I'm just back from the retail chain. They want an entry-level round robot vacuum cleaner for flats with hard floors and thin rugs. Their buyers sweep by hand today, and price decides the sale, so this is a cheap product. They expect 100,000 a year.

What they need:
- It goes under sofas and between chair legs: at most 80 mm high and 340 mm across, over its hard parts.
- It weighs at most 1.5 kg, so that anyone can lift it with one hand.
- It cleans a strip at least 310 mm wide and works right up to skirting boards.
- Suction is 0.01 bar.
- It travels at 0.25 m/s or more, and crosses door bars and rug edges 8 mm high.
- It runs for 1.1 hours on a charge, at a draw of 11 W.
- It recharges within 8 hours from the adapter they already stock: 12 V, 0.5 A, with a 5.5 x 2.1 mm barrel plug.
- It holds 100 g of dust. The user empties it from above, without tools and without turning it over.
- A push of 4 N from straight ahead is enough for it to notice furniture.
- It stops at a stair edge ahead of it, and when somebody picks it up.

It works in dry rooms, among dust, grit and long hair. Household appliance safety to IEC 60335 applies.

The maker is an ordinary small-appliance firm. It has wire forming, board assembly, turning, stamping, plastics and rubber moulding, die casting and sheet cutting, in house or at regular suppliers, and it buys motors, cells and fasteners from catalogues.

# The design

## What 11 W has to drive

I take a two-cell lithium pack of 7.4 V. The fan gets 0.8 A, the wheels 0.2 A each and the side brushes 0.15 A each. That is 1.5 A, or 11 W. Running for 1.1 h takes 12.1 Wh, and a 2 Ah pack holds 14.8 Wh.

For the load cases I assume 1.3 kg (12.8 N) with the centre of mass about 32 mm ahead of the axle. Each wheel then carries about 4.6 N and the caster 3.5 N. The worst case for an axle is the whole robot on one wheel.

| Choice | Taken | Rejected, and why |
|---|---|---|
| Pick-up | Two side brushes and a plain slot | A roller brush needs a third brush motor, and the 11 W are spent |
| Fan | Flat, under the filter | Upright: its scroll is 84 mm across at the least, more than the whole 80 mm |
| Wheels | On sprung arms | Fixed: they can't show that the robot was lifted |
| Reduction | Four spur stages, about 66% efficient | Worm, about 40%: about 1 W more per wheel |

## Sweeping wider than the body

The body is 300 mm across. The brushes turn on axes 94 mm either side of the centre and reach 80 mm, so the strip is 2 x (94 + 80) = 348 mm wide. They turn opposite ways and throw dirt inward to the slot.

The slot is 56 x 9 mm and narrows to a throat of 42 x 8. At 3 L/s the air moves at 6 m/s in the slot and 9 m/s in the throat. A rubber nozzle carries the slot down: its rear edge ends 0.5 mm above the floor, and its front edge 5 mm, so that crumbs pass under.

## A bin stacked on the fan

The fan lies on the floor pan and its cover ends at 31 mm. The bin stands from 33 to 61 mm, with the filter inside it over the fan's eye, and the lid closes at 70 mm. The bin narrows toward the front to pass between the wheel motors. The middle of its area lies about 14 mm behind the axle, so a full load hardly changes the caster's share.

The impeller is 66 mm across and turns at 13,000 rpm. Its tip runs at 45 m/s, and half of density times speed squared gives 1.2 kPa against the 1 kPa asked.

Two sponge gaskets seal the bin. They have about 730 mm² of face and push back 14 kPa at a third of squeeze, so 10 N. A pair of magnets pulls with 17 N. The bin lifts out by a grip in its cover, with no catch to work.

## Getting over a door bar

The belly clears the floor by 10 mm. An 18 mm caster roller alone would jam on a bar, so two skids beside it slope from 13 mm down to 4 mm at 27 degrees. With friction of 0.3, pushing them up takes 3.5 N x tan 44° = 3.4 N. The two wheels give 6.9 N.

The wheels are 58 mm across. Lifting one over 8 mm takes 4.6 N x 20 mm = 0.09 N m. If both meet the bar at once, they need a friction of 20 / 21 = 0.95 at its edge.

Each gear case is itself the arm, 50 mm long, and swings about the motor's axis. It drops 24 degrees, which is 20 mm at the wheel. The motor stays in place, so its leads only twist by that angle. A soft spring pulls with about 3.5 N at 23 mm above the pivot. Traction lifts the body off its stop at (4.6 x 50 - 3.5 x 23) / 29 = 5 N, somewhat less with the arm's own weight. Rated traction is 3.4 N, so the robot doesn't bob as it drives.

## Torque at the wheels and brushes

| | Wheel | Side brush |
|---|---|---|
| Torque, rated / peak | 0.1 / 0.3 N m | 0.02 / 0.06 N m |
| Reduction | 3 x 3 x 3 x 2.33 = 63 | 3 x 3 x 4 = 36 |
| Speed from 6,000 rpm | 95 rpm, 0.29 m/s | 167 rpm |
| Motor | 370 size, 3 W | 300 size, 1 W |

The wheel motor must give 0.1 / (63 x 0.66) = 2.4 mN m; 3 W at 6,000 rpm is 4.8. The peak needs 7 mN m, which is only for short pushes, and the controller limits the current.

At the peak the last mesh carries 0.3 N m / 9.8 mm = 31 N. With module 0.7, 5 mm of width and a form factor of 0.3, that is 29 MPa at the tooth root. The module 0.5 and 3 mm of the faster stages would give about 95 MPa there, too much for nylon. The mesh before the last governs: 0.3 N m / (2.33 x 0.9 x 9 mm) = 16 N on module 0.5 and 3 mm, or 35 MPa. Tooth fatigue at that load has yet to be worked out.

The 4 mm axle runs in two bronze bushes. The whole robot on one wheel, 10.8 mm from the middle of the outer bush, bends it with 138 N mm, or 22 MPa.

Both drives share one pinion and one cluster gear, so those tools make 400,000 and 800,000 pieces a year.

## Feeling furniture and stairs

The front half of the skin is a floating bumper with 3.5 mm of travel. A hit ahead moves both ends onto their switches, and a hit at one side swings that end alone. Two springs at about 0.19 N/mm, preloaded by 4 mm, reach 2.9 N at full travel. Two switches add 0.5 N.

Three infrared sensors look down at the nose and both front flanks. The nose sensor lies 32 mm ahead of the trailing roller. Stopping in that length takes 1.3 m/s², or 1.7 N. Sensing delay comes on top. After reversing, the roller leads and leaves only 12 mm, so the robot must restart slowly. A switch above each arm trips at 17 of its 20 mm of drop, which shows a lifted robot.

## Materials and tools for 100,000 a year

At this volume nearly every piece earns a mould. Walls are mostly 1.6 to 2 mm with about 1 degree of draft, and ribs have 0.6. Side cores are kept to the hinge, the charge socket, the bumper's grooves and the caster's clips.

| Pieces | Material | Process |
|---|---|---|
| Chassis, top shell, lid, fascia, bumper, retainer, battery door, wheel cases with covers and brackets, fan cover, the nozzle's clamping bar | ABS | Injection moulding |
| Bin and its cover | Clear ABS | Injection moulding |
| Buttons | Translucent PC | Injection moulding |
| Brush cases with covers, wheel hubs, pinions, final clusters, roller | PA6 | Injection moulding |
| Other gears, caster fork | Acetal | Injection moulding |
| Impeller | PBT-GF30 | Injection moulding |
| Brush hubs | PP | Moulded over the tufts |
| Tyres, nozzle, bumper strips | Rubber | Compression moulding |
| Gaskets, battery pad, felt washers, inlet flap | Foam, felt, rubber | Die cutting |
| Axles, caster stem | Steel C10C | Cold heading, clip grooves turned |
| Springs | Stainless steel 304 | Coiling |
| Boards | FR4 | Etched and populated |

Motors, pack, filter, bushes, gear pins, magnets, switches, sensors, plugs and screws are bought.

## Keeping the leads from being swapped

All leads meet at one main board across the front. Those from the rear run round the bin well through forks on the floor pan. Battery, rocker switch, charge socket and fan each have a plug that fits no other header. The four gear motors share one type, as do the four lever switches and the three floor sensors, so the final test must catch a swap.

## Building and servicing it

1. Build the wheel arms, brush drives, caster and fan as units. Balance impeller and motor together.
2. Fit caster, nozzle, charge socket, rocker switch, sensors and bump switches to the chassis, then fan, brush drives and wheel arms.
3. Add springs, drop switches, retainer and main board, and plug in the leads.
4. Plug in the panel lead with the top shell on edge beside the chassis. Close the shell with six screws from below and one in the bin well.
5. Fit bin, lid, bumper, battery and brushes.

The roller pulls out by hand. Each brush comes off with one screw, and the battery door with two.

## Check against the brief

| Target | Verdict |
|---|---|
| 80 mm high | Met: 70.5 mm over the buttons |
| 340 mm across | Met: just over 300 mm with the rubber strips |
| 1.5 kg | To be weighed; estimate 1.3 kg |
| 310 mm strip, up to skirtings | Width met, 348 mm; pick-up at the edge to be tested |
| 0.01 bar | To be tested; 1.2 kPa before losses, which are still to be summed |
| 0.25 m/s | To be tested; 0.29 m/s at 7.4 V, but less as the pack runs down, and under 0.25 below about 6.4 V, so the cut-off voltage must be settled |
| 8 mm bars | To be tested; torque suffices, but grip at the edge is open and may take a softer or deeper tread, and the brush hubs' arms clear a bar by only about 0.2 mm, which needs a tolerance sum |
| 1.1 h at 11 W | To be tested; uses 82% of a new pack |
| 8 h recharge | Met: the 0.5 A adapter fits the 5.5 x 2.1 mm socket, and 2 Ah at 0.4 A is 5 h, which leaves 3 h for the tail |
| 100 g, emptied from above | Emptying met; filling to be tested: about 0.23 L is free, so 100 g must pack to 0.43 g/cm³. Fluff is lighter, so the chain must say which dust counts |
| 4 N push | To be tested; 3.4 N before friction |
| Stair edge, lifting | To be tested; lifting counts after a second |
| Dust, grit, long hair | To be tested; felt guards the brush shafts, but the wheel axles have no guard yet and need one |
| IEC 60335 | To be tested; fuses, current limits, drives off while charging |
| Low cost | Not costed; parts and tools must be priced before release |

These weak spots stay open:
- Without a roller, rugs are cleaned less well than hard floors. The chain must say whether that will do.
- The wheels have no encoders, so the robot can't measure its path.
- Nothing looks down at the rear, so it may only reverse over ground it has just crossed.
- The soft arm springs leave about 1.6 N plus the arm's weight at each wheel if the belly grounds, falling to about 0.6 N at full drop, and it may stay stuck. Stiffer springs must be weighed against bobbing.
- Air leaves through the floor pan at about 8 m/s and may stir dust behind the slot; if so, the vents must grow.
- The bin's floor bows under its gaskets, which leaves an estimated 0.75 of their 1 mm of squeeze. It needs ribs if the seal leaks.

design.py (build123d, millimetres) builds the pieces and their assembly, and ends with product, the parts list, where each made piece names the folder of its shop programs. Its other words: bodies: what moves as one, the first standing still; joins: how the copies of a body hold; joints: a tree, each at 0 in the pose drawn; stops: copies that meet at the end of a range; couples: gears, screws, belts and cables; followers: pushed along until they touch; rolls: how it runs on the floor; springs: their two ends; cables: drawn only; order: each copy with the way it comes from, and how far; show: about six seconds of the product at work; along: threaded on before the wire is fixed; limbs: a latch, tab or flap that bends as part of its piece; carries: the load of its use; yearly: how many are made in a year; spec: the ratings, loads, sizes and flows of such a product; drives: what moves each axis. Part 1 of 4:

FILE: design.py
"""Slim round robot vacuum cleaner: two sprung wheels, a caster, two side brushes and a suction slot.

x points to the right, y forward and z up. The big shells are built about the robot's own axis.
"""

from functools import cache
from math import acos, atan2, cos, degrees, hypot, pi, radians, sin, sqrt, tan

from build123d import *


SIDES = {"right": 1, "left": -1}

# Moulding
WALL, THIN, RIB = 2, 1.6, 1.2
DRAFT, RIB_DRAFT, LEAD_IN, GATE_SUNK = 1, 0.6, 0.4, 0.6
WALL_R, THIN_R, ROOT_R = WALL / 2, THIN / 2, WALL / 4  # inside corners of walls, of thin walls, and at the roots of ribs and bosses
BIG_SCREW, BIG_SCREW_L, BIG_PILOT, BIG_CLEAR, BIG_BOSS = 2.9, 9.5, 2.3, 3.4, 6.4  # screws for plastics
SMALL_SCREW, SMALL_SCREW_L, SMALL_PILOT, SMALL_CLEAR, SMALL_BOSS = 2.2, 6.5, 1.8, 2.6, 4.8
LIP_SCREW_L = 9.5
PIN_D, PIN_TIGHT, PIN_SLIP, PIN_RUN, PIN_END_PLAY = 2, 1.98, 2.06, 2.2, 0.4  # ISO 2338 pins
MAGNET_D, MAGNET_H, LID_MAGNET_GAP = 6, 3, 0.9  # across this gap a pair pulls with 3.5 N
BIN_CATCH_D, BIN_CATCH_GAP = 10, 0.2  # magnets, a pair of which pulls with 17 N

# Skin
RIM_R, SKIRT_Z, CREASE_Z = 150, 18, 54
RING_R, RING_Z, SHOULDER_R = 122, 68.5, 48
TOP_Z, TOP_R, TOP_FLAT_R, TOP_EDGE_Z = 70, 118.5, 115, 66.6
SEAM_Y, SEAM_R, SEAM_GAP = 67.5, 1800, 1
NOTCH_HALF, NOTCH_SLANT, INNER_R = 5.5, 25, 143
REBATE_R, REBATE_HALF = 125, 38
STRIP_Z, STRIP_H, STRIP_START, STRIP_ARC, STRIP_T, STRIP_SUNK = 39, 7, 11, 19, 1.4, 0.6
OVAL_Y, OVAL_A, OVAL_B, OVAL_DEPTH = 90, 26, 10.5, 0.8
BUTTON_A, BUTTON_B, BRIDGE_HALF, BUTTON_X, BUTTON_TOP = 22.6, 8, 4.3, 12, 70.2

# Chassis and top shell
PAN_Z, PAN_R, CHINE_Z, CHINE_R, LEDGE_Z, LEDGE_R = 10, 117, 12, 126, 20, 134
LIP_R, LIP_Z, CHINE_BEND = 147.5, 26, 4
DECK_Z, FLANGE_Z, FLANGE_R, SEAT_RING_R = 63, 50, 135, 113.5
TOWER_D, TOWER_BORE, TOWER_Z, TOWER_SOCKET = 10, 7, 46, 1.5
REAR_TOWER_R, REAR_TOWER_ANGLES, FRONT_TOWER, FRONT_TOWER_Z = 139, (-25, -65), (70, 112), 42
FLOOR_Z = PAN_Z + WALL
SHELF_Z = LEDGE_Z + WALL
UNDER_TOP_Z = TOP_Z - WALL

# Lid, fascia and buttons
HINGE_Y, HINGE_Z, HINGE_X, KNUCKLE_R, KNUCKLE_W, LUG_W, HINGE_PIN_L, LID_OPEN = 58.5, 65, 88.5, 2.25, 2.4, 6, 12, 94
BEAM_DEPTH, BEAM_END_Y, GROOVE_Z, TOE_PIT_Z, LID_RIB_R, LID_RIB_H = 7, -58, 57.5, 49, 108.5, 2.5
TOE_TOP = [(SEAM_Y - 1.9, UNDER_TOP_Z), (HINGE_Y + 14, HINGE_Z)]
TROUGH_Y, TROUGH_Z, TROUGH_R = (55, 69.5), 54.6, 120
CATCH_Y, CATCH_D = -102, 9
FASCIA_SCREWS = [(-62, 82), (62, 82), (0, 108)]
BUTTON_GAP, BUTTON_PRESS, BUTTON_FLOAT, BUTTON_GUIDE_Z = 0.25, 0.3, 0.3, 67
TACT_W, TACT_BODY_H, TACT_H, PLUNGER_D = 6, 3.5, 5, 3.5  # 6 x 6 x 5 tactile switch
PANEL_W, PANEL_D, PANEL_Z, PANEL_SCREW_X, BOARD_T = 66, 20, 56.9, 28.5, 1.6  # button board
BUTTON_Z = BUTTON_GUIDE_Z - BUTTON_FLOAT

# Bumper
BUMP, BUMPER_LIP_Z, BUMPER_BOSS_Z = 3.5, 64.5, 48
BUMPER_TOWER_R, SIDE_TOWER_ANGLE, NOSE_TOWER_ANGLE = 140.5, 15, 67
RETAINER_R, RETAINER_Z, RETAINER_END_Y = 141, 17.5, 24
BLOCK_HALF, GUIDE_PLAY, SIDE_FLOAT = 5.2, 0.3, 1.8  # the blocks at the towers' feet, and their room in the notches
RETURN_Z, RETURN_D, RETURN_WIRE, RETURN_FITTED, RETURN_FREE = 26.5, 5, 0.4, 18, 22
SPIGOT_D, SPIGOT_L, RETURN_SEAT_L, RETURN_SEAT_Z = 3.6, 3, 4, 31
SWITCH_L, SWITCH_W, SWITCH_T, SWITCH_HOLES, SWITCH_BASE = 12.8, 6.5, 5.8, 6.5, 1.5  # D2F lever switch
LEVER_ROOT, LEVER_TIP, LEVER_T, SWITCH_REACH, LEVER_SWING = (-5.4, 5.7), 7.4, 0.3, 9.7, 19.3  # it trips at a reach of 5.3 to 8.3
BUMP_TOUCH, DROP_TOUCH = 11.4, 11  # where tower and finger meet the lever, from its root

# Gears: the wheel and brush drives share pinion and clusters
MODULE, FINAL_MODULE, SHIFT, THINNING = 0.5, 0.7, 0.3, 0.05
PINION_TEETH, CLUSTER_TEETH, WHEEL_GEAR_TEETH, BRUSH_GEAR_TEETH = 12, 36, 28, 48
GEAR_W, PINION_W, FINAL_W, LEVEL, END_PLAY, GEAR_BOSS_D = 3, 3.6, 5, 3.5, 0.4, 4.4
STAGE = MODULE * (PINION_TEETH + CLUSTER_TEETH) / 2
FINAL_STAGE = FINAL_MODULE * (PINION_TEETH + WHEEL_GEAR_TEETH) / 2
BRUSH_STAGE = MODULE * (PINION_TEETH + BRUSH_GEAR_TEETH) / 2
MOTOR_D, MOTOR_SHAFT_D, MOTOR_NOSE_D = 24.4, 2, 6.4  # 370 and 300 cans
PINION_BORE, PINION_Z, GEAR_RECESS_D = MOTOR_SHAFT_D - 0.03, 3, 13.6  # the pinion is pressed on flush with the shaft's end

# Wheel arms: x runs from the pivot to the axle, z outward from the motor's face
WHEEL_D, WHEEL_W, WHEEL_X, AXLE_Y, DROOP = 58, 16, 110, -15, 24
ARM = 3 * STAGE + FINAL_STAGE
PIVOT_Y, AXLE_Z, CASE_X = AXLE_Y + ARM, WHEEL_D / 2, 78
CASE_R, CASE_WALL, CASE_H, FIRST_LEVEL = 14.2, 1.8, 19.8, 3.3
CASE_SCREWS = [(s, side * 10.9) for s in (18, 42) for side in (-1, 1)]
WHEEL_PINS, WHEEL_PIN_L = (0.6, 3, 6), 16  # where each gear's pin starts
WHEEL_MOTOR_L, WHEEL_MOTOR_HOLES = 31, 17
MOTOR_SCREW_L, MOTOR_SEAT_T, MOTOR_THREAD_L = 4, 2.3, 2.5  # a screw may go 2 into the can
COLLAR_D, COLLAR_L, TRUNNION_D, TRUNNION_L, PIVOT_PLAY, CRADLE_T = 27.6, 6, 8, 6, 0.3, 2.5
SPRING_EAR, TAIL_ROOT, TAIL_LUG, LUG_R = (14, 23), (55, 10.5), (67, 15.5), 3  # along the arm and up
FINGER_ROOT, DROP_FINGER = (-12.3, 5.5), (-15.3, 16.1)  # it trips its switch at 17 of the 20 that the wheel drops
AXLE_D, AXLE_FLAT, AXLE_SPAN, AXLE_COLLAR, AXLE_COLLAR_D = 4, 3.5, (2.3, 38.8), (6.6, 7.8), 6
CLIP_GROOVE, CLIP_SLOT = 3.2, 0.65  # DIN 6799 E-clips
BUSH_D, BUSH_L, BUSH_GRIP, INNER_BUSH_Z, OUTER_BUSH_Z, BUSH_BOSS_D = 7, 4, 2.8, 2.5, 19.2, 10.6
HUB_RIM_D, HUB_BOSS_D, HUB_BOSS, TREAD_BARS, TREAD_DEPTH, TYRE_STRETCH = 52, 8.4, (0.8, 12.6), 36, 1.2, 0.7
BRACKET_Z, BRACKET_SCREWS = AXLE_Z + 15, [(-3.8, -19.5), (-3.8, 19.5), (33, 0)]
ANCHOR_Y, ANCHOR_W, ANCHOR_L = -41, 3.2, 5
DROP_SPRING_D, DROP_SPRING_WIRE, DROP_SPRING_FREE = 6, 0.6, 40  # soft enough that rated traction leaves the arm on its stop
HOUSING_X, HOUSING_Y, HOUSING_Z = (75.8, 121), (-48.5, 23.5), BRACKET_Z - 0.3  # middles of the wheel housing's walls
NECK_X, NECK_Y, ARM_SLOT_Y = (78.8, 103.2), 27.6, (-28.5, 33)  # where the housing closes round the arm
COVER_Z = CASE_H + CASE_WALL
HUB_Z = WHEEL_X - WHEEL_W / 2 - CASE_X
CLIP_Z = HUB_Z + HUB_BOSS[1] + 0.25
SPRING_X, SPRING_Z = CASE_X + CASE_H - WALL / 2, AXLE_Z + SPRING_EAR[1]

# Side brushes: x runs from the brush to the motor, z up from the case's underside
BRUSH_X, BRUSH_Y, BRUSH_R, BRUSH_ARMS, RIGHT_BRUSH_ANGLE, LEFT_BRUSH_ANGLE = 94, 82, 80, 3, 53, 118
TUFT_D, TUFT_ROOT_R, TUFT_SLOPE = 3.6, 5, 16
BRUSH_HUB_D, BRUSH_HUB_Z, BRUSH_ARM_R, BRUSH_ARM_D, BRUSH_ARM_Z = 26, (10.2, 17), 14, 6.2, 10.9  # the hub lies above the belly
BRUSH_CASE_R, BRUSH_CASE_H, BRUSH_LEVEL, DISH_D = 15, 15, 3.5, 52
BRUSH_SHAFT_D, BRUSH_SQUARE, BRUSH_SQUARE_Z, GATE_NOTCH, NOSE_D = 8, 5, 13, 1.6, 12
BRUSH_EARS, BRUSH_COVER_SCREWS = [(24, -19), (24, 19), (46, 18)], [(21, -11.2), (21, 11.2)]
BRUSH_PINS, BRUSH_PIN_L, BRUSH_MOTOR_L, SMALL_MOTOR_HOLES = (0.6, 1.4), 14, 12.5, 16
FELT_D, FELT_T = 15, 2  # it fills the gap without a squeeze
NOSE_Z = BRUSH_HUB_Z[1] + FELT_T
BRUSH_MOTOR_S = BRUSH_STAGE + 2 * STAGE

# Caster
CASTER_Y, TRAIL, ROLLER_D, ROLLER_W, ROLLER_PIN_D, ROLLER_PIN_L = 112, 10, 18, 11, 3, 16
FORK_Z, FORK_BOSS_Z, THRUST_D, CHEEK_T, CHEEK_FOOT_Z, PRONG_L = 19, (18, 23), 6.4, 2.6, 6, 7
CUP_D, CUP_DRAFT, CUP_Z, SOCKET_Z = 40, 10, 23.1, 35
STEM_D, STEM_HEAD_D, STEM_HEAD_H = 4, 7, 1.4
RAMP_X, RAMP_Y, RAMP_Z, RAMP_TOP_Z = 23.5, (98, 107, 113, 131), 4, 13

# Air path: slot, duct, flap, bin, filter, fan, vents
SLOT_Y, SLOT_W, SLOT_D, THROAT_W, THROAT_D, DUCT_Z = 31.5, 56, 9, 42, 8, 31  # 3 L/s give 6 m/s in the slot and 9 in the throat
LIP_Y, LIP_FOOT_Y, LIP_W, LIP_SEAT_Z, LIP_SCREW_X = 24.5, 13.5, 59, 15, (-21, 0, 21)
SCOOP_TIP, APRON_Y, APRON_Z, BLADE_T = (34, 0.5), 41, 5, 1.5
LIP_T, LIP_CLAMPED, LIP_COLLAR_D = 1, 0.8, 4.4
WELL_Y, WELL_HALF, WELL_CORNER, WELL_Z, WELL_DRAFT = (-88, 44), (69, 36), 8, 33, 6
WELL_SCREWS, WELL_POST_Z, WELL_RECESS_D = [(0, 7)], 29.3, 5  # between the gaskets, which would push well and floor pan apart
BIN_GAP, BIN_Z, CHIMNEY_Z, BIN_LUG_Z, CLIP_W, CLIP_WINDOW, BARB = 1.2, 61, 50, 51, 10, 0.9, 0.5
CLIP_X, TONGUE_X, TONGUE_L, TONGUE_PLAY, BIN_LIP_H = 40, 16, 2.7, 0.2, 4
BIN_MAGNET_Y, BIN_MAGNET_Z, BIN_CATCH_Y = SLOT_Y + THROAT_D / 2 + 2.7, WELL_Z + THIN + 1, -5
GRIP_Y, GRIP_W, GRIP_D, GRIP_Z = -1.5, 50, 16, 53
FLAP_T, GASKET_T, GASKET_W, LAND_W = 0.5, 3, 3, 3.4  # extra-soft closed-cell EPDM sponge, 14 kPa when squeezed by a third
FILTER_D, FILTER_BORE, FILTER_H, PLEATS = 66, 44, 23, 40
FAN_Y, IMPELLER_D, BLADES, BLADE_ROOT_R, BLADE_SWEEP = -45, 66, 11, 19, 38
FAN_MOTOR_D, FAN_SEAT_Z, BELL_Z, BACKPLATE_Z, BLADE_TOP_Z = 23, 14, (17.5, 25), 16, 25.6
SCROLL_R, SCROLL_STEP, SCROLL_Z, OUTLET_X, OUTLET_Y, EYE_D = 36, 4, 26.4, 22, -112, 40
FAN_SCREWS = [(-36.5, -14), (41, -12.5), (-27, -79), (18, -104)]
VENTS, VENT_W, VENT_L = 5, 3, 26
SCROLL_X = SCROLL_R + 3.5 * SCROLL_STEP

# Electrics
PACK_L, PACK_W, PACK_H, PACK_Y = 69, 37, 19, 68.5  # two 18650 cells side by side, with their protection board
PAD_L, PAD_W, PAD_T, PAD_SUNK, GUSSET = 30, 25, 2, 0.2, 6  # foam under both cells of the pack, and the gussets that it presses it between
BAY_L, BAY_W, BAY_Z, DOOR_SCREW, DOOR_EAR_D, DOOR_EAR_Z = 71.2, 39.2, 32.2, (42.5, 79), 8.6, 14
PLUG_NOOK = [(-30, 52.3), (-30, 70), (-39.2, 70), (-48, 60.3), (-48, 52.3)]  # beside the pack, for its plug and slack
BOARD_W, BOARD_D, BOARD_Y, BOARD_Z = 80, 74, 88, 38.5  # main board
BOARD_ROOM = 1  # between its edges and the brush drives' nylon covers, which swell
BOARD_SCREWS = [(-33, 56), (33, 56), (-33, 120), (33, 120)]
SOUND_SLOTS = [(-28 - 4 * k, 106) for k in range(3)]  # under the sounder
CLIFF_R, CLIFF_ANGLES, CLIFF_L, CLIFF_W, CLIFF_Z, CLIFF_EAR = 134.5, (25, 90, 155), 12, 5, 28, 11
ROCKER_AT, ROCKER_CUT, ROCKER_Z = (-30, -104), (19.2, 12.9), 16
JACK_X, JACK_Y, JACK_Z, JACK_L, JACK_THREAD, JACK_MOUTH, JACK_PANEL = -122, -72, 33, 13, 8, 12, 3  # 5.5 x 2.1 barrel socket
TAG_R, TAG_L, ROCKER_TAB_X, ROCKER_L, SWITCH_PITCH = 8, 1.4, 3.5, 17.1, 5.08  # terminals

# JST series: pitch, and the body beyond, ahead of and behind its pins
SERIES = {"ZH": (1.5, 1.5, 1.3, 2.2), "PH": (2, 1.95, 1.7, 2.8), "EH": (2.5, 2.5, 1.6, 2.2), "XH": (2.5, 2.45, 2.35, 3.4), "XA": (2.5, 2.5, 3.2, 3.2)}
# Headers on the main board: series, ways, x, y and turn of each. Only leads of one kind share a plug. The battery's hangs under it, into the bay
HEADER_X, HEADER_H, PLUG_H = 35.5, 6, 8
HEADERS = {
    "battery": ("EH", 3, -HEADER_X - 1.5, 65.5, 90), "rocker": ("EH", 2, HEADER_X, 65.5, 90), "charge": ("XH", 2, -16, 59.5, 90), "fan": ("XA", 2, 16, 59.5, 270),
    "nose cliff": ("PH", 3, -4, 120, 0), "panel": ("PH", 5, 12, 120, 0),
    **{f"{name} {job}": (series, ways, side * x, y, 180 + 90 * side) for name, side in SIDES.items()
       for job, series, ways, x, y in (("wheel", "PH", 2, 24, 55.5), ("brush", "PH", 2, HEADER_X, 82), ("drop", "ZH", 2, HEADER_X, 96.5),
                                       ("cliff", "PH", 3, HEADER_X, 105), ("bump", "ZH", 2, HEADER_X, 113))},
}

# Wiring
POWER_WIRE, MOTOR_WIRE, SIGNAL_WIRE = 1.4, 1.2, 1  # 22, 24 and 28 AWG
LOOM_Z, RUN_Z, INNER_RUN_X, OUTER_RUN_X, FORK_Y = 51.6, 38, 60, 65, -8
PANEL_HEADER_Y, PANEL_LOOP_X, PANEL_LOOP_Y, PANEL_DIP_Z, FAN_CLIP_X = 83.5, 28, (76, 100, 109), 45, 27
PACK_LOOP_X, PACK_LOOP_Z, PACK_LEADS_Y = -46, (26, 17), 58


def polar(r, angle):
    return r * cos(radians(angle)), r * sin(radians(angle))


def lean(height, draft=DRAFT):
    """How far a drafted face leans over a height."""
    return height * tan(radians(draft))


def both(*points):
    """The points, and their twins on the left."""
    return [(side * x, y) for x, y in points for side in (1, -1)]


def drooped(s, up):
    """y and z of a point of the wheel arm when the wheel hangs."""
    a = radians(DROOP)
    return PIVOT_Y - s * cos(a) - up * sin(a), AXLE_Z - s * sin(a) + up * cos(a)


def switch_place(side, x, y, seat_z):
    """A lever switch, by the middle of its holes; its lever points outward and faces forward."""
    return Plane((side * x, y, seat_z + SWITCH_T / 2), x_dir=(side, 0, 0), z_dir=(0, 0, side)).location


def behind_tower(x, y):
    """The place of a switch whose free lever just touches a tower."""
    rise = degrees(atan2(SWITCH_REACH - LEVER_T / 2 - LEVER_ROOT[1], LEVER_TIP - LEVER_ROOT[0]))
    along, off = polar(BUMP_TOUCH, rise), polar((TOWER_D + LEVER_T) / 2 - lean(WALL + 1), rise + 90)
    return x - LEVER_ROOT[0] - along[0] - off[0], y - LEVER_ROOT[1] - along[1] - off[1]


SHELL_TOWERS = [(both(FRONT_TOWER), FRONT_TOWER_Z), (both(*(polar(REAR_TOWER_R, a) for a in REAR_TOWER_ANGLES)), TOWER_Z)]
SIDE_TOWER, NOSE_TOWER = polar(BUMPER_TOWER_R, SIDE_TOWER_ANGLE), polar(BUMPER_TOWER_R, NOSE_TOWER_ANGLE)
BUMPER_SCREWS = both(SIDE_TOWER, NOSE_TOWER)
BUMP_SWING = degrees(BUMP / 2 / SIDE_TOWER[0])  # one end home, the other out
RETURN_X, RETURN_Y = NOSE_TOWER[0], NOSE_TOWER[1] - BLOCK_HALF - RETURN_FITTED
BRACKET_POSTS = both(*((CASE_X + x, PIVOT_Y + y) for x, y in BRACKET_SCREWS))
BRUSH_POSTS = [(side * (BRUSH_X - s), BRUSH_Y - side * t) for side in (1, -1) for s, t in BRUSH_EARS]
LIP_SCREWS = [(x, (LIP_Y + LIP_FOOT_Y - RIB) / 2) for x in LIP_SCREW_X]
FAN_MOTOR_SCREWS = both((SMALL_MOTOR_HOLES / 2, FAN_Y))
CLIFF_PLACES = [Rot(0, 0, a - 90) * Pos(0, CLIFF_R) for a in CLIFF_ANGLES]
CLIFF_SCREWS = [tuple((place * Pos(CLIFF_EAR, 0)).position)[:2] for place in CLIFF_PLACES]
WIRE_FORKS = [Pos(INNER_RUN_X, FORK_Y), Pos(-INNER_RUN_X, FORK_Y), Pos(OUTER_RUN_X, FORK_Y - 6), Pos(0, ROCKER_AT[1]) * Rot(0, 0, 90)]
BUMP_SWITCH_AT, DROP_SWITCH_X = behind_tower(*SIDE_TOWER), SPRING_X - DROP_TOUCH - LEVER_ROOT[0]
BUMP_SWITCHES = [switch_place(side, *BUMP_SWITCH_AT, SHELF_Z) for side in (1, -1)]
DROP_SWITCHES = [switch_place(side, DROP_SWITCH_X, PIVOT_Y, BRACKET_Z + WALL) for side in (1, -1)]


# Sketches and features that the pieces share


def discs(d, *at):
    with BuildSketch() as sketch:
        with Locations(*at or [(0, 0)]):
            Circle(d / 2)
    return sketch.sketch


def plates(w, h, r, *at):
    with BuildSketch() as sketch:
        with Locations(*at or [(0, 0)]):
            RectangleRounded(w, h, r) if r else Rectangle(w, h)
    return sketch.sketch


def span(x0, x1, y0, y1, r=0):
    return plates(abs(x1 - x0), abs(y1 - y0), r, ((x0 + x1) / 2, (y0 + y1) / 2))


def outline(points, r=0):
    turn = sum(a[0] * b[1] - a[1] * b[0] for a, b in zip(points, [*points[1:], points[0]]))
    with BuildSketch() as sketch:
        Polygon(*(points if turn > 0 else points[::-1]), align=None)
        if r:
            fillet(sketch.vertices(), r)
    return sketch.sketch


def bar(a, b, width):
    """A bar with round ends, from centre to centre."""
    with BuildSketch() as sketch:
        with Locations(((a[0] + b[0]) / 2, (a[1] + b[1]) / 2)):
            SlotCenterToCenter(hypot(b[0] - a[0], b[1] - a[1]), width, rotation=degrees(atan2(b[1] - a[1], b[0] - a[0])))
    return sketch.sketch


def gather(*sketches, less=(), within=None):
    """Sketches joined into one, less others, and clipped."""
    with BuildSketch() as sketch:
        for each in sketches:
            add(each)
        for each in less:
            add(each, mode=Mode.SUBTRACT)
        if within:
            add(within, mode=Mode.INTERSECT)
    return sketch.sketch


def paired(right):
    with BuildSketch() as sketch:
        add(right)
        mirror(about=Plane.YZ)
    return sketch.sketch


def twins(right):
    return [right, mirror(right, about=Plane.YZ, mode=Mode.PRIVATE)]


def ring(outer_d, inner_d, *at):
    return gather(discs(outer_d, *at), less=[discs(inner_d, *at)])


def pad(sketch, z0, z1, draft=DRAFT, mode=Mode.ADD):
    """Extrudes a plan sketch from z0 to z1; it narrows toward z1."""
    return extrude(Pos(0, 0, z0) * sketch, amount=abs(z1 - z0), dir=(0, 0, 1 if z1 > z0 else -1), taper=draft, mode=mode)


def pocket(sketch, z0, z1, draft=DRAFT):
    return pad(sketch, z0, z1, draft, Mode.SUBTRACT)


def across(sketch, x0, x1, mode=Mode.ADD):
    """Extrudes a side sketch (y, z) from x0 to x1."""
    return extrude(Plane.YZ.offset(x0) * sketch, amount=x1 - x0, dir=(1, 0, 0), mode=mode)


def lathe(section, at=(0, 0), mode=Mode.ADD):
    """Revolves a section (r, z) about an upright axis."""
    sketch = outline(section) if isinstance(section, list) else section
    return revolve(Pos(*at) * (Plane.XZ * sketch), Axis((*at, 0), (0, 0, 1)), mode=mode)


def rod(d, start, way, length, mode=Mode.ADD, draft=0):
    return extrude(Plane(start, z_dir=way) * discs(d), amount=length, taper=draft, mode=mode)


def funnel(foot, foot_z, top, top_z, mode=Mode.ADD):
    return loft([Pos(0, 0, foot_z) * foot, Pos(0, 0, top_z) * top], ruled=True, mode=mode)


def lead_in(d, z, way, *at):
    """Chamfers the mouths of round holes that start at z and run up (way 1) or down (-1)."""
    pocket(discs(d + 2 * LEAD_IN, *at), z, z + way * (LEAD_IN + 0.1), 45)


def blend(builder, r, *levels, inside=True, where=lambda point: True):
    """Rounds the inside corners, or the outside edges, that lie at these heights; without heights, those that the last feature left."""
    last, sides, corners = set(builder.edges(Select.LAST)), {}, []
    for face in builder.faces():
        for edge in face.edges():
            sides.setdefault(edge, []).append(face)
    for edge, faces in sides.items():
        picked = any(all(abs(vertex.Z - z) < 0.01 for vertex in edge.vertices()) for z in levels) if levels else edge in last
        if picked and len(faces) == 2 and where(middle := edge @ 0.5):
            turn = faces[0].normal_at(middle).cross(faces[1].normal_at(middle)).dot(edge % 0.5)
            if (-turn if inside else turn) > 0.1:
                corners.append(edge)
    fillet(sorted(corners, key=lambda edge: -edge.length), r)


def rooted(sketch, floor_z, top_z):
    """A rib or post for a flat floor, with a rounded root; the foot that it stands on lies just within the floor."""
    box, foot_z = sketch.bounding_box(), floor_z - 0.02
    with BuildPart() as rib:
        pad(span(box.min.X - WALL_R, box.max.X + WALL_R, box.min.Y - WALL_R, box.max.Y + WALL_R), floor_z - 1, foot_z, 0)
        pad(sketch, floor_z - 1, top_z, RIB_DRAFT)
        blend(rib, ROOT_R, foot_z)
    return rib.part


def eased(section, *corners):
    """A section with the corners nearest to these places (x, y, radius) rounded."""
    with BuildSketch() as sketch:
        add(outline(section) if isinstance(section, list) else section)
        for x, y, r in corners:
            fillet(sketch.vertices().sort_by_distance((x, y, 0))[0], r)
    return sketch.sketch


def switch_pegs(x, y, z):
    """Two pointed pegs for the holes of a lever switch."""
    pegs, top = discs(PIN_D - 0.1, (x - SWITCH_HOLES / 2, y), (x + SWITCH_HOLES / 2, y)), z + SWITCH_T - 1
    pad(pegs, z, top, 0)
    pad(pegs, top, top + 0.7, 30)


# The skin


def shoulder_z(r, inset=0):
    """Height of the shoulder's arc at a radius, on the outside or inset below it."""
    run, fall = RIM_R - lean(CREASE_Z - SKIRT_Z) - RING_R, RING_Z - CREASE_Z
    back = sqrt(SHOULDER_R**2 / (run**2 + fall**2) - 0.25)
    centre_r, centre_z = RING_R + run / 2 - back * fall, RING_Z - fall / 2 - back * run
    return centre_z + sqrt((SHOULDER_R - inset) ** 2 - (r - centre_r) ** 2)


def hull_section(inset, inner_r, inner_z):
    """Skirt and shoulder, stepping down at inner_r to inner_z."""
    low = SKIRT_Z - inset
    crease_r, top_r = RIM_R - lean(CREASE_Z - SKIRT_Z) - inset, inner_r + lean(RING_Z - inner_z, 2)
    arc = [(r, shoulder_z(r, inset)) for r in (crease_r, (crease_r + top_r) / 2, top_r)]
    with BuildSketch() as sketch:
        with BuildLine():
            Polyline(arc[2], (inner_r, inner_z), (0, inner_z), (0, low), (RIM_R - inset + lean(inset), low), arc[0])
            ThreePointArc(*arc)
        make_face()
    return sketch.sketch


def notch_side(y_at_rim, way):
    """The plan ahead of (way 1) or behind (way -1) the slanted line of the bumper's gaps."""
    far, near = RIM_R + 10, TOP_FLAT_R - 10
    y_far, y_near = (y_at_rim + lean(RIM_R - x, NOTCH_SLANT) for x in (far, near))
    return outline([(far, y_far), (near, y_near), (-near, y_near), (-far, y_far), (-far, way * far), (far, way * far)])


def well_plan(grow=0):
    """The bin well's floor, a trapezium with round corners."""
    (rear, front), (wide, narrow) = WELL_Y, WELL_HALF
    slope = (wide - narrow) / (front - rear)
    side = grow * hypot(1, slope)
    corners = both((wide + side + grow * slope, rear - grow), (narrow + side - grow * slope, front + grow))
    return outline([corners[k] for k in (0, 2, 3, 1)], WELL_CORNER + grow)


def duct_top(grow=0):
    return plates(THROAT_W + 2 * (LAND_W + grow), THROAT_D + 2 * (LAND_W + grow), 2 + LAND_W + grow, (0, SLOT_Y))


def trough_plan(grow=0):
    corners = both(*((sqrt((TROUGH_R + grow) ** 2 - y**2), y) for y in (TROUGH_Y[0] - grow, TROUGH_Y[1] + grow)))
    return outline([corners[k] for k in (0, 2, 3, 1)], WALL_R + grow)


def beam_plan(rear_y, grow=0, r=0):
    """The room of the lid's two beams, from rear_y forward."""
    half = LUG_W / 2 + 0.5 + grow
    return paired(span(HINGE_X - half, HINGE_X + half, rear_y - grow, TOE_TOP[1][0] + 2 + grow, r))


def knuckle_section(root_z):
    """A hinge knuckle seen from the side, widening toward its root."""
    foot = KNUCKLE_R + lean(abs(root_z - HINGE_Z), RIB_DRAFT)
    leg = outline([(HINGE_Y - KNUCKLE_R, HINGE_Z), (HINGE_Y + KNUCKLE_R, HINGE_Z), (HINGE_Y + foot, root_z), (HINGE_Y - foot, root_z)])
    return gather(discs(2 * KNUCKLE_R, (HINGE_Y, HINGE_Z)), leg)


def knuckle(x, width, root_z):
    """A pair of knuckles, right and left, with draft on their cheeks."""
    tip_z = HINGE_Z + (KNUCKLE_R + 1) * (1 if root_z < HINGE_Z else -1)
    with BuildPart() as knuckles:
        across(knuckle_section(root_z), -RIM_R, RIM_R)
        pad(plates(width + 2 * lean(abs(root_z - HINGE_Z), RIB_DRAFT), 10, 0, *both((x, HINGE_Y))), root_z, tip_z, RIB_DRAFT, Mode.INTERSECT)
    return knuckles.part


def hinge_bore(side, d, inner_x, mouth_x, beyond=0.5):
    """The room of a hinge pin, with a lead-in at its outer mouth."""
    r, mouth = d / 2, mouth_x - inner_x
    with BuildPart() as bore:
        lathe([(0, 0), (r, 0), (r, mouth - LEAD_IN), (r + LEAD_IN, mouth), (r + LEAD_IN, mouth + beyond), (0, mouth + beyond)])
    return Plane((side * inner_x, HINGE_Y, HINGE_Z), z_dir=(side, 0, 0)) * bore.part


SHELL_BORE = PIN_RUN, HINGE_X - HINGE_PIN_L / 2 - 0.5, HINGE_X + LUG_W / 2 + 0.5 + KNUCKLE_W
LID_BORE = PIN_TIGHT, HINGE_X - LUG_W / 2 - 1, HINGE_X + LUG_W / 2


def wheel_hoods():
    """The upper halves of the wheel housings, which hang from deck and shoulder and step round the brackets."""
    (inner, outer), (rear, front), half = HOUSING_X, HOUSING_Y, RIB / 2
    step_y = PIVOT_Y + BRACKET_SCREWS[0][1] - 5.5
    plan = lambda grow: outline([(inner - grow, rear - grow), (outer + grow, rear - grow), (outer + grow, front + grow), (NECK_X[1] + grow, front + grow),
                                 (NECK_X[1] + grow, NECK_Y + grow), (NECK_X[0] - grow, NECK_Y + grow), (NECK_X[0] - grow, step_y + grow), (inner - grow, step_y + grow)], WALL_R)
    with BuildPart() as hoods:
        pad(plan(half), BRACKET_Z, RING_Z, -RIB_DRAFT)
        pocket(plan(-half), BRACKET_Z, RING_Z, RIB_DRAFT)
        lathe(hull_section(1, RING_R + 1, DECK_Z - WALL), mode=Mode.INTERSECT)
        pocket(span(0, RIM_R, 0, RIM_R), DECK_Z - WALL, RING_Z, 0)
        mirror(about=Plane.YZ)
    return hoods.part


def beam_channels():
    """The outsides of the grooves for the lid's beams, which step down to the pits of its toes."""
    step_y, low, high = HINGE_Y - BEAM_DEPTH - 1 - THIN, TOE_PIT_Z - THIN, GROOVE_Z - THIN
    with BuildPart() as channels:
        pad(beam_plan(BEAM_END_Y, THIN, THIN + ROOT_R), DECK_Z - WALL, low, RIB_DRAFT)
        across(eased([(-RIM_R, high), (step_y, high), (step_y + lean(high - low), low), (-RIM_R, low)], (step_y, high, THIN_R)), -RIM_R, RIM_R, Mode.SUBTRACT)
    return channels.part


def beam_grooves():
    """The room of the lid's beams and toes."""
    stop_y = HINGE_Y - BEAM_DEPTH
    with BuildPart() as grooves:
        pad(beam_plan(BEAM_END_Y), UNDER_TOP_Z, TOE_PIT_Z, RIB_DRAFT)
        across(outline([(-RIM_R, GROOVE_Z), (stop_y - lean(GROOVE_Z - TOE_PIT_Z, RIB_DRAFT), GROOVE_Z), (stop_y, TOE_PIT_Z), (-RIM_R, TOE_PIT_Z)]), -RIM_R, RIM_R, Mode.SUBTRACT)
        fillet([edge for edge in grooves.edges() if (edge @ 0.5).Z < DECK_Z and (abs((edge @ 0.5).Z - GROOVE_Z) > 0.01 or (edge @ 0.5).Y < 0)], ROOT_R)
    return grooves.part


def inner_roof(r):
    """A height within the deck, or within the inner shoulder that falls from it."""
    return DECK_Z - 1.3 - max(r - RING_R, 0) * (DECK_Z - FLANGE_Z - WALL) / (FLANGE_R - RING_R)


@cache
def make_top_shell():
    under_deck = DECK_Z - WALL
    with BuildPart() as rear:
        lathe(eased(hull_section(0, RING_R, DECK_Z), (RING_R, DECK_Z, ROOT_R)))
        pad(notch_side(-NOTCH_HALF, -1), SKIRT_Z - WALL, TOP_Z, mode=Mode.INTERSECT)
    with BuildPart() as rear_room:
        lathe(eased(hull_section(WALL, RING_R + WALL, under_deck), (RIM_R, CREASE_Z, WALL), (RING_R + WALL, RING_Z, WALL_R)))
        pad(notch_side(-NOTCH_HALF - WALL - 0.2, -1), SKIRT_Z - WALL, TOP_Z, mode=Mode.INTERSECT)
        blend(rear_room, ROOT_R, inside=False, where=lambda point: abs(point.X) > FLANGE_R and point.Z > SKIRT_Z)
    with BuildPart() as shell:
        # Rear ring, and the inner shoulder that the bumper covers
        add(rear.part)
        lathe(eased([(0, FLANGE_Z), (INNER_R, FLANGE_Z), (INNER_R - 0.1, FLANGE_Z + WALL), (FLANGE_R, FLANGE_Z + WALL), (RING_R, DECK_Z), (0, DECK_Z)],
                    (FLANGE_R, FLANGE_Z + WALL, WALL_R)))
        add(rear_room.part, mode=Mode.SUBTRACT)
        foot, knee = (FLANGE_R - 0.7, FLANGE_Z), (RING_R - 0.7, under_deck)
        lathe(eased([(0, 0), (INNER_R + 1.2, 0), (INNER_R + 0.3, FLANGE_Z), foot, knee, (0, under_deck)], (*foot, WALL_R + WALL), (*knee, WALL)), mode=Mode.SUBTRACT)
        pocket(gather(*(bar((x, y), (x * 1.1, y * 1.1), TOWER_D) for x, y in BUMPER_SCREWS),
                      *(bar((x, y), (x, y - BUMP), TOWER_D) for x, y in BUMPER_SCREWS)), DECK_Z, FLANGE_Z - 1)
        # Finger rebate behind the lid
        backing = gather(ring(2 * (REBATE_R + WALL), 2 * (RING_R + 1)), within=span(-REBATE_HALF - WALL, REBATE_HALF + WALL, -RIM_R, 0))
        pad(backing, shoulder_z(REBATE_R + WALL, 1), under_deck)
        blend(shell, ROOT_R, where=lambda point: hypot(point.X, point.Y) > REBATE_R + 1)
        pocket(gather(ring(2 * REBATE_R, 2 * TOP_R), within=span(-REBATE_HALF, REBATE_HALF, -RIM_R, 0)), TOP_Z, DECK_Z)
        # Seat of lid and fascia
        pad(gather(ring(2 * SEAT_RING_R, 2 * (SEAT_RING_R - THIN)), less=[span(-RIM_R, RIM_R, TROUGH_Y[0] - WALL, TROUGH_Y[1] + WALL)]), DECK_Z,
            UNDER_TOP_Z, RIB_DRAFT)
        blend(shell, ROOT_R)
        # Bin well
        pad(well_plan(WALL + lean(under_deck - WELL_Z, WELL_DRAFT)), under_deck, WELL_Z - WALL, WELL_DRAFT)
        blend(shell, WALL_R)
        blend(shell, WALL_R + WALL, WELL_Z - WALL, inside=False)
        pocket(well_plan(lean(DECK_Z - WELL_Z, WELL_DRAFT)), DECK_Z, WELL_Z, WELL_DRAFT)
        blend(shell, WALL_R)
        blend(shell, WALL_R + WALL, DECK_Z, inside=False, where=lambda point: hypot(point.X, point.Y) < SEAT_RING_R - WALL)
        pocket(gather(duct_top(0.6), discs(EYE_D + 2 * LAND_W + 3, (0, FAN_Y))), WELL_Z, WELL_Z - WALL, 0)
        seat_z = WELL_Z - MAGNET_H - BIN_CATCH_GAP / 2
        pad(discs(BIN_CATCH_D + 3, (0, BIN_CATCH_Y)), WELL_Z - WALL, seat_z - RIB)
        pocket(discs(BIN_CATCH_D + 0.1, (0, BIN_CATCH_Y)), WELL_Z, seat_z, 0)
        lead_in(BIN_CATCH_D + 0.1, WELL_Z, -1, (0, BIN_CATCH_Y))
        # Sunk seat of the screw that ties the well to the floor pan
        pad(discs(WELL_RECESS_D + 2 * THIN, *WELL_SCREWS), WELL_Z - WALL, WELL_POST_Z)
        pocket(discs(WELL_RECESS_D, *WELL_SCREWS), WELL_Z, WELL_POST_Z + THIN)
        pocket(discs(SMALL_CLEAR, *WELL_SCREWS), WELL_POST_Z + THIN, WELL_POST_Z, 0)
        # Trough that the lid's front edge dips into, with the hinge
        pad(trough_plan(WALL), under_deck, TROUGH_Z - WALL)
        blend(shell, WALL_R)
        add(beam_channels())
        blend(shell, THIN_R)
        pocket(trough_plan(), DECK_Z, TROUGH_Z)
        blend(shell, THIN_R)
        cheeks = [HINGE_X + way * ((LUG_W + KNUCKLE_W) / 2 + 0.5) for way in (1, -1)]
        for x in cheeks:
            add(knuckle(x, KNUCKLE_W, TROUGH_Z - 0.5))
        pad(paired(gather(*(span(x - 1, x + 1, TROUGH_Y[0] - 1, HINGE_Y) for x in cheeks))), TROUGH_Z, HINGE_Z + 1, RIB_DRAFT)
        add([hinge_bore(side, *SHELL_BORE) for side in (1, -1)], mode=Mode.SUBTRACT)
        # Magnet seat, and the openings for the fascia's screws and board
        magnet_z = UNDER_TOP_Z - 2 * MAGNET_H - LID_MAGNET_GAP
        pad(discs(CATCH_D, (0, CATCH_Y)), DECK_Z, magnet_z + MAGNET_H)
        pad(discs(CATCH_D, (0, CATCH_Y)), under_deck, magnet_z - THIN)
        pocket(discs(MAGNET_D + 0.1, (0, CATCH_Y)), magnet_z + MAGNET_H, magnet_z, 0)
        lead_in(MAGNET_D + 0.1, magnet_z + MAGNET_H, -1, (0, CATCH_Y))
        pocket(gather(discs(SMALL_CLEAR, *FASCIA_SCREWS), plates(PANEL_W + 3, PANEL_D + 3, 3, (0, OVAL_Y))), DECK_Z, under_deck, 0)
        # Screw bosses, each up into the wall above it
        for at, foot_z in ((at, z) for places, z in SHELL_TOWERS for at in places):
            r = hypot(*at)
            roof = shoulder_z(r, 1) if at[1] < 0 else inner_roof(r)
            add(sloped_boss(at, foot_z, roof, 0.5 if at[1] < 0 else 0.85))
            blend(shell, ROOT_R)
            pocket(discs(BIG_PILOT + 0.1, at), foot_z, roof - (0.7 if at[1] < 0 else 1.5), RIB_DRAFT)
        add(wheel_hoods())
        blend(shell, ROOT_R, where=lambda point: abs(point.X) < RING_R)
        # Posts that stop the wheel arms and keep their springs on
        posts = both((CASE_X + CASE_H / 2 - WALL, AXLE_Y))
        pad(ring(9, 5.6, *posts), under_deck, AXLE_Z + CASE_R - 0.1)
        pad(ring(ANCHOR_L + 3, ANCHOR_L, *both((SPRING_X, ANCHOR_Y))), under_deck, SPRING_Z + DROP_SPRING_D / 2 + 1)
        # Fingers that keep the lever switches on their pegs and the bumper's springs in their seats
        kept = [place.position + (0, 0, SWITCH_T / 2) for place in BUMP_SWITCHES + DROP_SWITCHES]
        kept += [(side * RETURN_X, RETURN_Y + RETURN_SEAT_L / 2, RETURN_Z + RETURN_D / 2) for side in (1, -1)]
        add([pad(plates(WALL, 3, 0, (x, y)), z + 0.4, inner_roof(hypot(x, y)), -RIB_DRAFT, Mode.PRIVATE) for x, y, z in kept])
        blend(shell, ROOT_R, where=lambda point: abs(point.X) < RING_R)
        # Grooves for the lid's beams, and pits whose rear step stops their toes
        add(beam_grooves(), mode=Mode.SUBTRACT)
        # Mouth of the charge socket
        rod(JACK_MOUTH, (JACK_X - WALL, JACK_Y, JACK_Z), (-1, 0, 0), 15, Mode.SUBTRACT, -DRAFT)
    return shell.part


def sloped_boss(at, foot_z, roof_z, slope):
    """A screw boss that hangs from a wall which falls outward."""
    with BuildPart() as boss:
        pad(discs(BIG_BOSS - 0.4, at), foot_z, roof_z + BIG_BOSS, -RIB_DRAFT)
        split(bisect_by=Plane((*at, roof_z), z_dir=(slope * at[0] / hypot(*at), slope * at[1] / hypot(*at), 1)), keep=Keep.BOTTOM)
    return boss.part


def strip_groove(side):
    """The groove in a flank of the bumper that a rubber strip lies in."""
    floor_r = RIM_R - lean(STRIP_Z - SKIRT_Z) - STRIP_SUNK
    rear_y, front_y = polar(floor_r, STRIP_START)[1] - 0.2, polar(RIM_R, STRIP_START + STRIP_ARC)[1]
    with BuildPart() as groove:
        pad(span(0, side * (RIM_R + 30), rear_y, front_y), STRIP_Z, STRIP_Z + STRIP_H, 0)
        pocket(discs(2 * floor_r), STRIP_Z, STRIP_Z + STRIP_H)
    return groove.part


@cache
def make_bumper():
    lip_r = RING_R + 0.5
    with BuildPart() as bumper:
        lathe(hull_section(0, lip_r, BUMPER_LIP_Z))
        lathe(eased(hull_section(WALL, lip_r + THIN, BUMPER_LIP_Z + 0.01), (RIM_R, CREASE_Z, WALL), (lip_r + THIN, RING_Z, ROOT_R)), mode=Mode.SUBTRACT)
        pad(notch_side(NOTCH_HALF, 1), SKIRT_Z - WALL, TOP_Z, RIB_DRAFT, Mode.INTERSECT)
        add([strip_groove(side) for side in SIDES.values()], mode=Mode.SUBTRACT)
        # Bosses for the retainer, and ribs that ride on the top shell's flange
        roof = shoulder_z(BUMPER_TOWER_R, 1)
        for at in BUMPER_SCREWS:
            add(sloped_boss(at, BUMPER_BOSS_Z, roof, 0.6))
            blend(bumper, ROOT_R)
        pocket(discs(BIG_PILOT + 0.1, *BUMPER_SCREWS), BUMPER_BOSS_Z, roof - 0.7, RIB_DRAFT)
        for angle in (40, 90, 140):
            add(Rot(0, 0, angle) * riding_rib())
            blend(bumper, ROOT_R)
    return bumper.part


def riding_rib():
    inner, outer, foot = FLANGE_R + BUMP + 0.5, RIM_R - WALL, FLANGE_Z + WALL + 0.1
    with BuildPart() as rib:
        pad(span(inner, outer, -THIN / 2, THIN / 2), foot, RING_Z, -RIB_DRAFT)
        lathe(hull_section(1, RING_R, RING_Z - WALL), mode=Mode.INTERSECT)
    return rib.part


@cache
def make_bumper_strip():
    floor_r = RIM_R - lean(STRIP_Z - SKIRT_Z) - STRIP_SUNK
    low, high = STRIP_Z + 0.1, STRIP_Z + STRIP_H - 0.1
    with BuildPart() as strip:
        section = outline([(floor_r, low), (floor_r + STRIP_T, low), (floor_r + STRIP_T - lean(STRIP_H), high), (floor_r - lean(high - low), high)])
        revolve(Plane.XZ * section, Axis.Z, STRIP_ARC)
    return strip.part


def top_section():
    """Lid and fascia are cut from one disc with a rolled edge."""
    with BuildSketch() as sketch:
        with BuildLine():
            Polyline((TOP_R, TOP_EDGE_Z), (TOP_R - THIN, TOP_EDGE_Z), (TOP_FLAT_R, UNDER_TOP_Z), (0, UNDER_TOP_Z), (0, TOP_Z), (TOP_FLAT_R, TOP_Z))
            TangentArc((TOP_FLAT_R, TOP_Z), (TOP_R, TOP_EDGE_Z), tangent=(1, 0))
        make_face()
    return sketch.sketch


def behind_seam(grow=0):
    return discs(2 * (SEAM_R + grow), (0, SEAM_Y - SEAM_R))


def lid_beams():
    """Twin ribs through each hinge lug, deepest there, which end in a toe that meets the stop."""
    (root_y, root_z), (tip_y, tip_z), past = *TOE_TOP, radians(LID_OPEN - 90)
    sole = lambda y: HINGE_Z - BEAM_DEPTH / cos(past) + (y - HINGE_Y) * tan(past)
    rear_y = BEAM_END_Y - 12
    side_view = outline([(rear_y, root_z), (rear_y, root_z - LID_RIB_H), (BEAM_END_Y + 4, DECK_Z + 0.5), (HINGE_Y, sole(HINGE_Y)), (tip_y, sole(tip_y)),
                         (tip_y + 0.1, tip_z), (root_y, root_z)])
    with BuildPart() as beams:
        pad(paired(span(HINGE_X - LUG_W / 2, HINGE_X + LUG_W / 2, rear_y, tip_y + 1)), root_z, TOE_PIT_Z, RIB_DRAFT)
        pocket(paired(span(HINGE_X + THIN - LUG_W / 2, HINGE_X - THIN + LUG_W / 2, rear_y - 1, root_y - 1.5)), root_z, TOE_PIT_Z, -RIB_DRAFT)
        across(side_view, -RIM_R, RIM_R, Mode.INTERSECT)
        pocket(gather(span(-RIM_R, RIM_R, -RIM_R, 0), less=[discs(2 * LID_RIB_R + 0.6)]), root_z, TOE_PIT_Z, -RIB_DRAFT)
    return beams.part


@cache
def make_lid():
    with BuildPart() as lid:
        lathe(top_section())
        pad(behind_seam(), TOP_EDGE_Z - 1, TOP_Z + 1, mode=Mode.INTERSECT)
        lathe([(SEAM_R - 1, TOP_Z + 0.3), (SEAM_R + 0.3, TOP_Z - 1), (SEAM_R + 0.3, TOP_Z + 0.3)], (0, SEAM_Y - SEAM_R), Mode.SUBTRACT)
        # Hinge lugs, stiffening ribs, pads that back the lid on the bin, and the magnet's seat
        add(knuckle(HINGE_X, LUG_W - THIN, UNDER_TOP_Z + 0.5))
        add(lid_beams())
        blend(lid, ROOT_R, UNDER_TOP_Z, where=lambda point: point.Y < HINGE_Y and hypot(point.X, point.Y) < TOP_FLAT_R - 1)
        add([hinge_bore(side, *LID_BORE) for side in (1, -1)], mode=Mode.SUBTRACT)
        ribs = gather(ring(2 * LID_RIB_R, 2 * (LID_RIB_R - RIB)), span(1 - LID_RIB_R, LID_RIB_R - 1, 0, RIB),
                      within=span(-RIM_R, RIM_R, CATCH_Y + 8, TROUGH_Y[0] - 6))
        pad(ribs, UNDER_TOP_Z, UNDER_TOP_Z - LID_RIB_H, 0)
        pad(gather(ring(FILTER_BORE + 2.8, FILTER_BORE, (0, FAN_Y)), plates(THROAT_W, 1.4, 0.6, (0, SLOT_Y))), UNDER_TOP_Z, BIN_Z + THIN + 0.4, RIB_DRAFT)
        blend(lid, ROOT_R)
        pad(ring(CATCH_D, MAGNET_D + 0.1, (0, CATCH_Y)), UNDER_TOP_Z, UNDER_TOP_Z - MAGNET_H, 0)
        lead_in(MAGNET_D + 0.1, UNDER_TOP_Z - MAGNET_H, 1, (0, CATCH_Y))
    return lid.part


def ovals(a, b):
    with BuildSketch() as sketch:
        Ellipse(a, b)
    return sketch.sketch


def button_plan(grow=0):
    """One end of the ellipse that both buttons share."""
    return gather(ovals(BUTTON_A + grow, BUTTON_B + grow), within=span(BRIDGE_HALF - grow, OVAL_A, -OVAL_B, OVAL_B))


@cache
def make_fascia():
    board_screws = both((PANEL_SCREW_X, OVAL_Y))
    with BuildPart() as fascia:
        lathe(top_section())
        pocket(behind_seam(SEAM_GAP), TOP_Z + 1, TOP_EDGE_Z - 1)
        pocket(behind_seam(SEAM_GAP + 0.7), UNDER_TOP_Z - 0.01, TOP_EDGE_Z - 1, 0)  # room for the lid's swing
        pad(Pos(0, OVAL_Y) * ovals(OVAL_A - 0.5, OVAL_B), UNDER_TOP_Z, BUTTON_GUIDE_Z, 0)
        pocket(Pos(0, OVAL_Y) * ovals(OVAL_A, OVAL_B), TOP_Z, TOP_Z - OVAL_DEPTH, 0)
        pocket(Pos(0, OVAL_Y) * paired(button_plan(BUTTON_GAP)), TOP_Z, BUTTON_GUIDE_Z, 0)
        # Bosses for the deck and for the button board
        pad(discs(SMALL_BOSS, *FASCIA_SCREWS), UNDER_TOP_Z, DECK_Z, RIB_DRAFT)
        pad(discs(SMALL_BOSS, *board_screws), UNDER_TOP_Z, PANEL_Z + BOARD_T, RIB_DRAFT)
        pocket(discs(SMALL_PILOT, *FASCIA_SCREWS), DECK_Z, UNDER_TOP_Z + 0.4, RIB_DRAFT)
        pocket(discs(SMALL_PILOT, *board_screws), PANEL_Z + BOARD_T, UNDER_TOP_Z, RIB_DRAFT)
    return fascia.part

@cache
def make_button():
    """Built about its stem, with the flange's top at z = 0. It stands on the plunger, and its flange has play under the fascia. A lamp shines through it."""
    top, foot = BUTTON_TOP - BUTTON_Z, PANEL_Z + BOARD_T + TACT_H - BUTTON_Z
    with BuildPart() as button:
        pad(Pos(-BUTTON_X, 0) * button_plan(), 0, top, RIB_DRAFT)
        fillet(button.faces().sort_by(Axis.Z)[-1].edges(), 0.5)
        pad(Pos(-BUTTON_X, 0) * button_plan(1.2), 0, -RIB, 0)  # flange
        pocket(Pos(-BUTTON_X, 0) * button_plan(-1.4), -RIB, top - 1.5, RIB_DRAFT)
        pad(gather(plates(PLUNGER_D + 1, RIB, 0), plates(RIB, PLUNGER_D + 1, 0)), top - 1.5, foot, RIB_DRAFT)  # stem
    return button.part


# The chassis and what closes it


def scroll_plan(grow=0):
    """The fan's spiral of four tangent arcs about the corners of a square, opening clockwise from its tongue into a straight outlet to the rear."""
    half, r = SCROLL_STEP / 2, SCROLL_R + grow
    centres = [(x * half, FAN_Y + y * half) for x, y in ((-1, -1), (-1, 1), (1, 1), (1, -1))]
    tongue_x = OUTLET_X - grow
    sweeps = (90 - degrees(acos((tongue_x + half) / r)), 90, 90, 90)
    with BuildSketch() as sketch:
        with BuildLine():
            arcs = [CenterArc(centre, r + k * SCROLL_STEP, -90 * (k + 1), sweep) for k, (centre, sweep) in enumerate(zip(centres, sweeps))]
            Polyline(arcs[0] @ 1, (tongue_x, OUTLET_Y - grow), (SCROLL_X + grow, OUTLET_Y - grow), arcs[-1] @ 0)
        make_face()
    return sketch.sketch


def bay_plan(grow=0):
    return plates(BAY_L + 2 * grow, BAY_W + 2 * grow, 1.5 + grow, (0, PACK_Y))


def nook_plan(grow=0):
    with BuildSketch() as sketch:
        add(outline(PLUG_NOOK))
        offset(amount=WALL + grow)
    return sketch.sketch


def door_plan(grow=0):
    web = span(-DOOR_SCREW[0] - grow, 0, PACK_Y, DOOR_SCREW[1])
    return gather(bay_plan(WALL + grow), nook_plan(WALL + grow), web, bar(*both(DOOR_SCREW), DOOR_EAR_D + 2 * grow))


def scroll_wall():
    root, draft = PAN_Z + 1, lean(SCROLL_Z - PAN_Z)
    outlet = lambda r: [(OUTLET_X, OUTLET_Y, r), (SCROLL_X, OUTLET_Y, r)]
    with BuildPart() as wall:
        pad(eased(scroll_plan(RIB + 2 * draft), (OUTLET_X, FAN_Y - SCROLL_R, WALL_R), *outlet(WALL_R + WALL)), root, SCROLL_Z)
        pocket(eased(scroll_plan(-draft), *outlet(WALL_R)), root, SCROLL_Z, -DRAFT)
    return wall.part


def posts(at, top_z, boss_d=BIG_BOSS, pilot_d=BIG_PILOT, grip=BIG_SCREW_L):
    """Screw posts on the floor pan; tall ones are cored from below."""
    post = rooted(discs(boss_d - 0.4 + 2 * lean(top_z - PAN_Z - 1, RIB_DRAFT)), FLOOR_Z, top_z)
    add([Pos(*place) * post for place in at])
    tall = top_z - FLOOR_Z > 2 * grip
    pocket(discs(pilot_d + 0.05, *at), top_z, top_z - grip if tall else FLOOR_Z, RIB_DRAFT)
    if tall:
        pocket(discs(boss_d - 2.4, *at), PAN_Z, top_z - grip - THIN, RIB_DRAFT)


def cradle(x0, half, seat_d, top_z):
    """A rib with a half-round seat for a journal of the right wheel arm."""
    with BuildPart() as rib:
        add(rooted(span(x0 - 0.1, x0 + CRADLE_T + 0.1, PIVOT_Y - half, PIVOT_Y + half), FLOOR_Z, top_z))
        mouth = seat_d / 2 + lean(CASE_R, 2)
        seat = outline([(PIVOT_Y - seat_d / 2, AXLE_Z), (PIVOT_Y + seat_d / 2, AXLE_Z), (PIVOT_Y + mouth, AXLE_Z + CASE_R), (PIVOT_Y - mouth, AXLE_Z + CASE_R)])
        across(gather(discs(seat_d, (PIVOT_Y, AXLE_Z)), seat), x0 - 1, x0 + CRADLE_T + 1, Mode.SUBTRACT)
    return rib.part


def wheel_housing():
    """The walls round the right wheel, which meet the top shell's hood."""
    (inner, outer), (rear, front) = HOUSING_X, HOUSING_Y
    plan = lambda grow: span(inner - grow, outer + grow, rear - grow, front + grow, WALL + grow)
    with BuildPart() as housing:
        pad(plan(WALL / 2), PAN_Z + 1, HOUSING_Z, RIB_DRAFT)
        pocket(plan(-WALL / 2), PAN_Z + 1, HOUSING_Z, -RIB_DRAFT)
    return housing.part


def wheel_ribs():
    """Cradles, neck, stop pad and spring anchor of the right wheel."""
    root, rear, half = PAN_Z + 1, HOUSING_Y[0], WALL / 2
    cradle_x, hook_z = CASE_X + COVER_Z + PIVOT_PLAY, SPRING_Z - DROP_SPRING_D / 2 - 0.5
    lug_y, lug_z = drooped(*TAIL_LUG)
    with BuildPart() as bay:
        add(cradle(CASE_X - PIVOT_PLAY - CRADLE_T, BRACKET_SCREWS[1][1] - 1.5, COLLAR_D + PIVOT_PLAY, AXLE_Z + 5))
        add(cradle(cradle_x, 9, TRUNNION_D + PIVOT_PLAY, AXLE_Z + 2))
        for side in (1, -1):
            add(rooted(span(cradle_x + 1, cradle_x + 7, PIVOT_Y + side * 7, PIVOT_Y + side * 8.6), FLOOR_Z, AXLE_Z))
        # Neck, cradles, bracket and a rib under the arm's nose close the housing's front
        pad(span(NECK_X[1] - half, NECK_X[1] + half, HOUSING_Y[1], NECK_Y + half), root, HOUSING_Z, RIB_DRAFT)
        pad(span(CASE_X - 1, cradle_x + 1, PIVOT_Y + 6, PIVOT_Y + 6 + THIN), root, AXLE_Z - sqrt(CASE_R**2 - 6**2) - 0.5, RIB_DRAFT)
        # The anchor is the top of a rib that lies along the spring's pull
        pad(span(SPRING_X - 1.4, SPRING_X + 1.4, ANCHOR_Y, ARM_SLOT_Y[0] - 0.5), root, lug_z - LUG_R, RIB_DRAFT)
        pad(span(SPRING_X - half, SPRING_X + half, rear, ANCHOR_Y), root, HOUSING_Z - 0.5, RIB_DRAFT)
        add(rooted(span(SPRING_X - RIB, SPRING_X + RIB, rear + WALL, ANCHOR_Y + 0.5), FLOOR_Z, hook_z))
        add(rooted(plates(ANCHOR_W, ANCHOR_L, RIB, (SPRING_X, ANCHOR_Y)), FLOOR_Z, SPRING_Z + 7))
    return bay.part


def wheel_slot():
    """The opening of the floor that the right wheel and its arm drop through."""
    (inner, outer), (rear, front), back = HOUSING_X, HOUSING_Y, WALL / 2 + 0.5
    cradle_foot = span(0, CASE_X - 0.15, PIVOT_Y - BRACKET_SCREWS[1][1] - 4, RIM_R)
    return gather(span(WHEEL_X - WHEEL_W / 2 - WALL, outer - back, rear + back, front - back), span(inner + back, WHEEL_X - WHEEL_W / 2, ARM_SLOT_Y[0], PIVOT_Y - 9.2),
                  span(inner + back, CASE_X + COVER_Z + 0.15, *ARM_SLOT_Y), less=[cradle_foot])


def spring_seat():
    """The trough that the rear end of the right bumper spring lies in."""
    root, half, end = PAN_Z + 1, RETURN_D / 2 + 0.1, RETURN_Y + RETURN_SEAT_L
    with BuildPart() as seat:
        walls = gather(span(RETURN_X - half - THIN, RETURN_X + half + THIN, RETURN_Y - WALL, end), less=[span(RETURN_X - half, RETURN_X + half, RETURN_Y + 0.15, RIM_R)])
        pad(walls, root, RETURN_SEAT_Z, RIB_DRAFT)
        pad(span(RETURN_X - THIN / 2, RETURN_X + THIN / 2, RETURN_Y - 1, end), root, RETURN_Z - half, RIB_DRAFT)
    return seat.part


def caster_ramps():
    """Two skids that meet a threshold of 10 before the belly does, and lift the nose until the roller can take over."""
    (rear, heel, toe, front), root = RAMP_Y, PAN_Z + 1
    roof = [(front, LEDGE_Z), (sqrt(CHINE_R**2 - RAMP_X**2), CHINE_Z + 1), (sqrt(PAN_R**2 - RAMP_X**2), root), (rear, root)]
    with BuildPart() as ramps:
        across(outline([(rear, PAN_Z), (heel, RAMP_Z), (toe, RAMP_Z), (front - 0.2, RAMP_TOP_Z), *roof]), -RIM_R, RIM_R)
        pad(plates(WALL + 0.4, 2 * RIM_R, 0, *both((RAMP_X, 0))), LEDGE_Z, RAMP_Z - 1, DRAFT, Mode.INTERSECT)
    return ramps.part
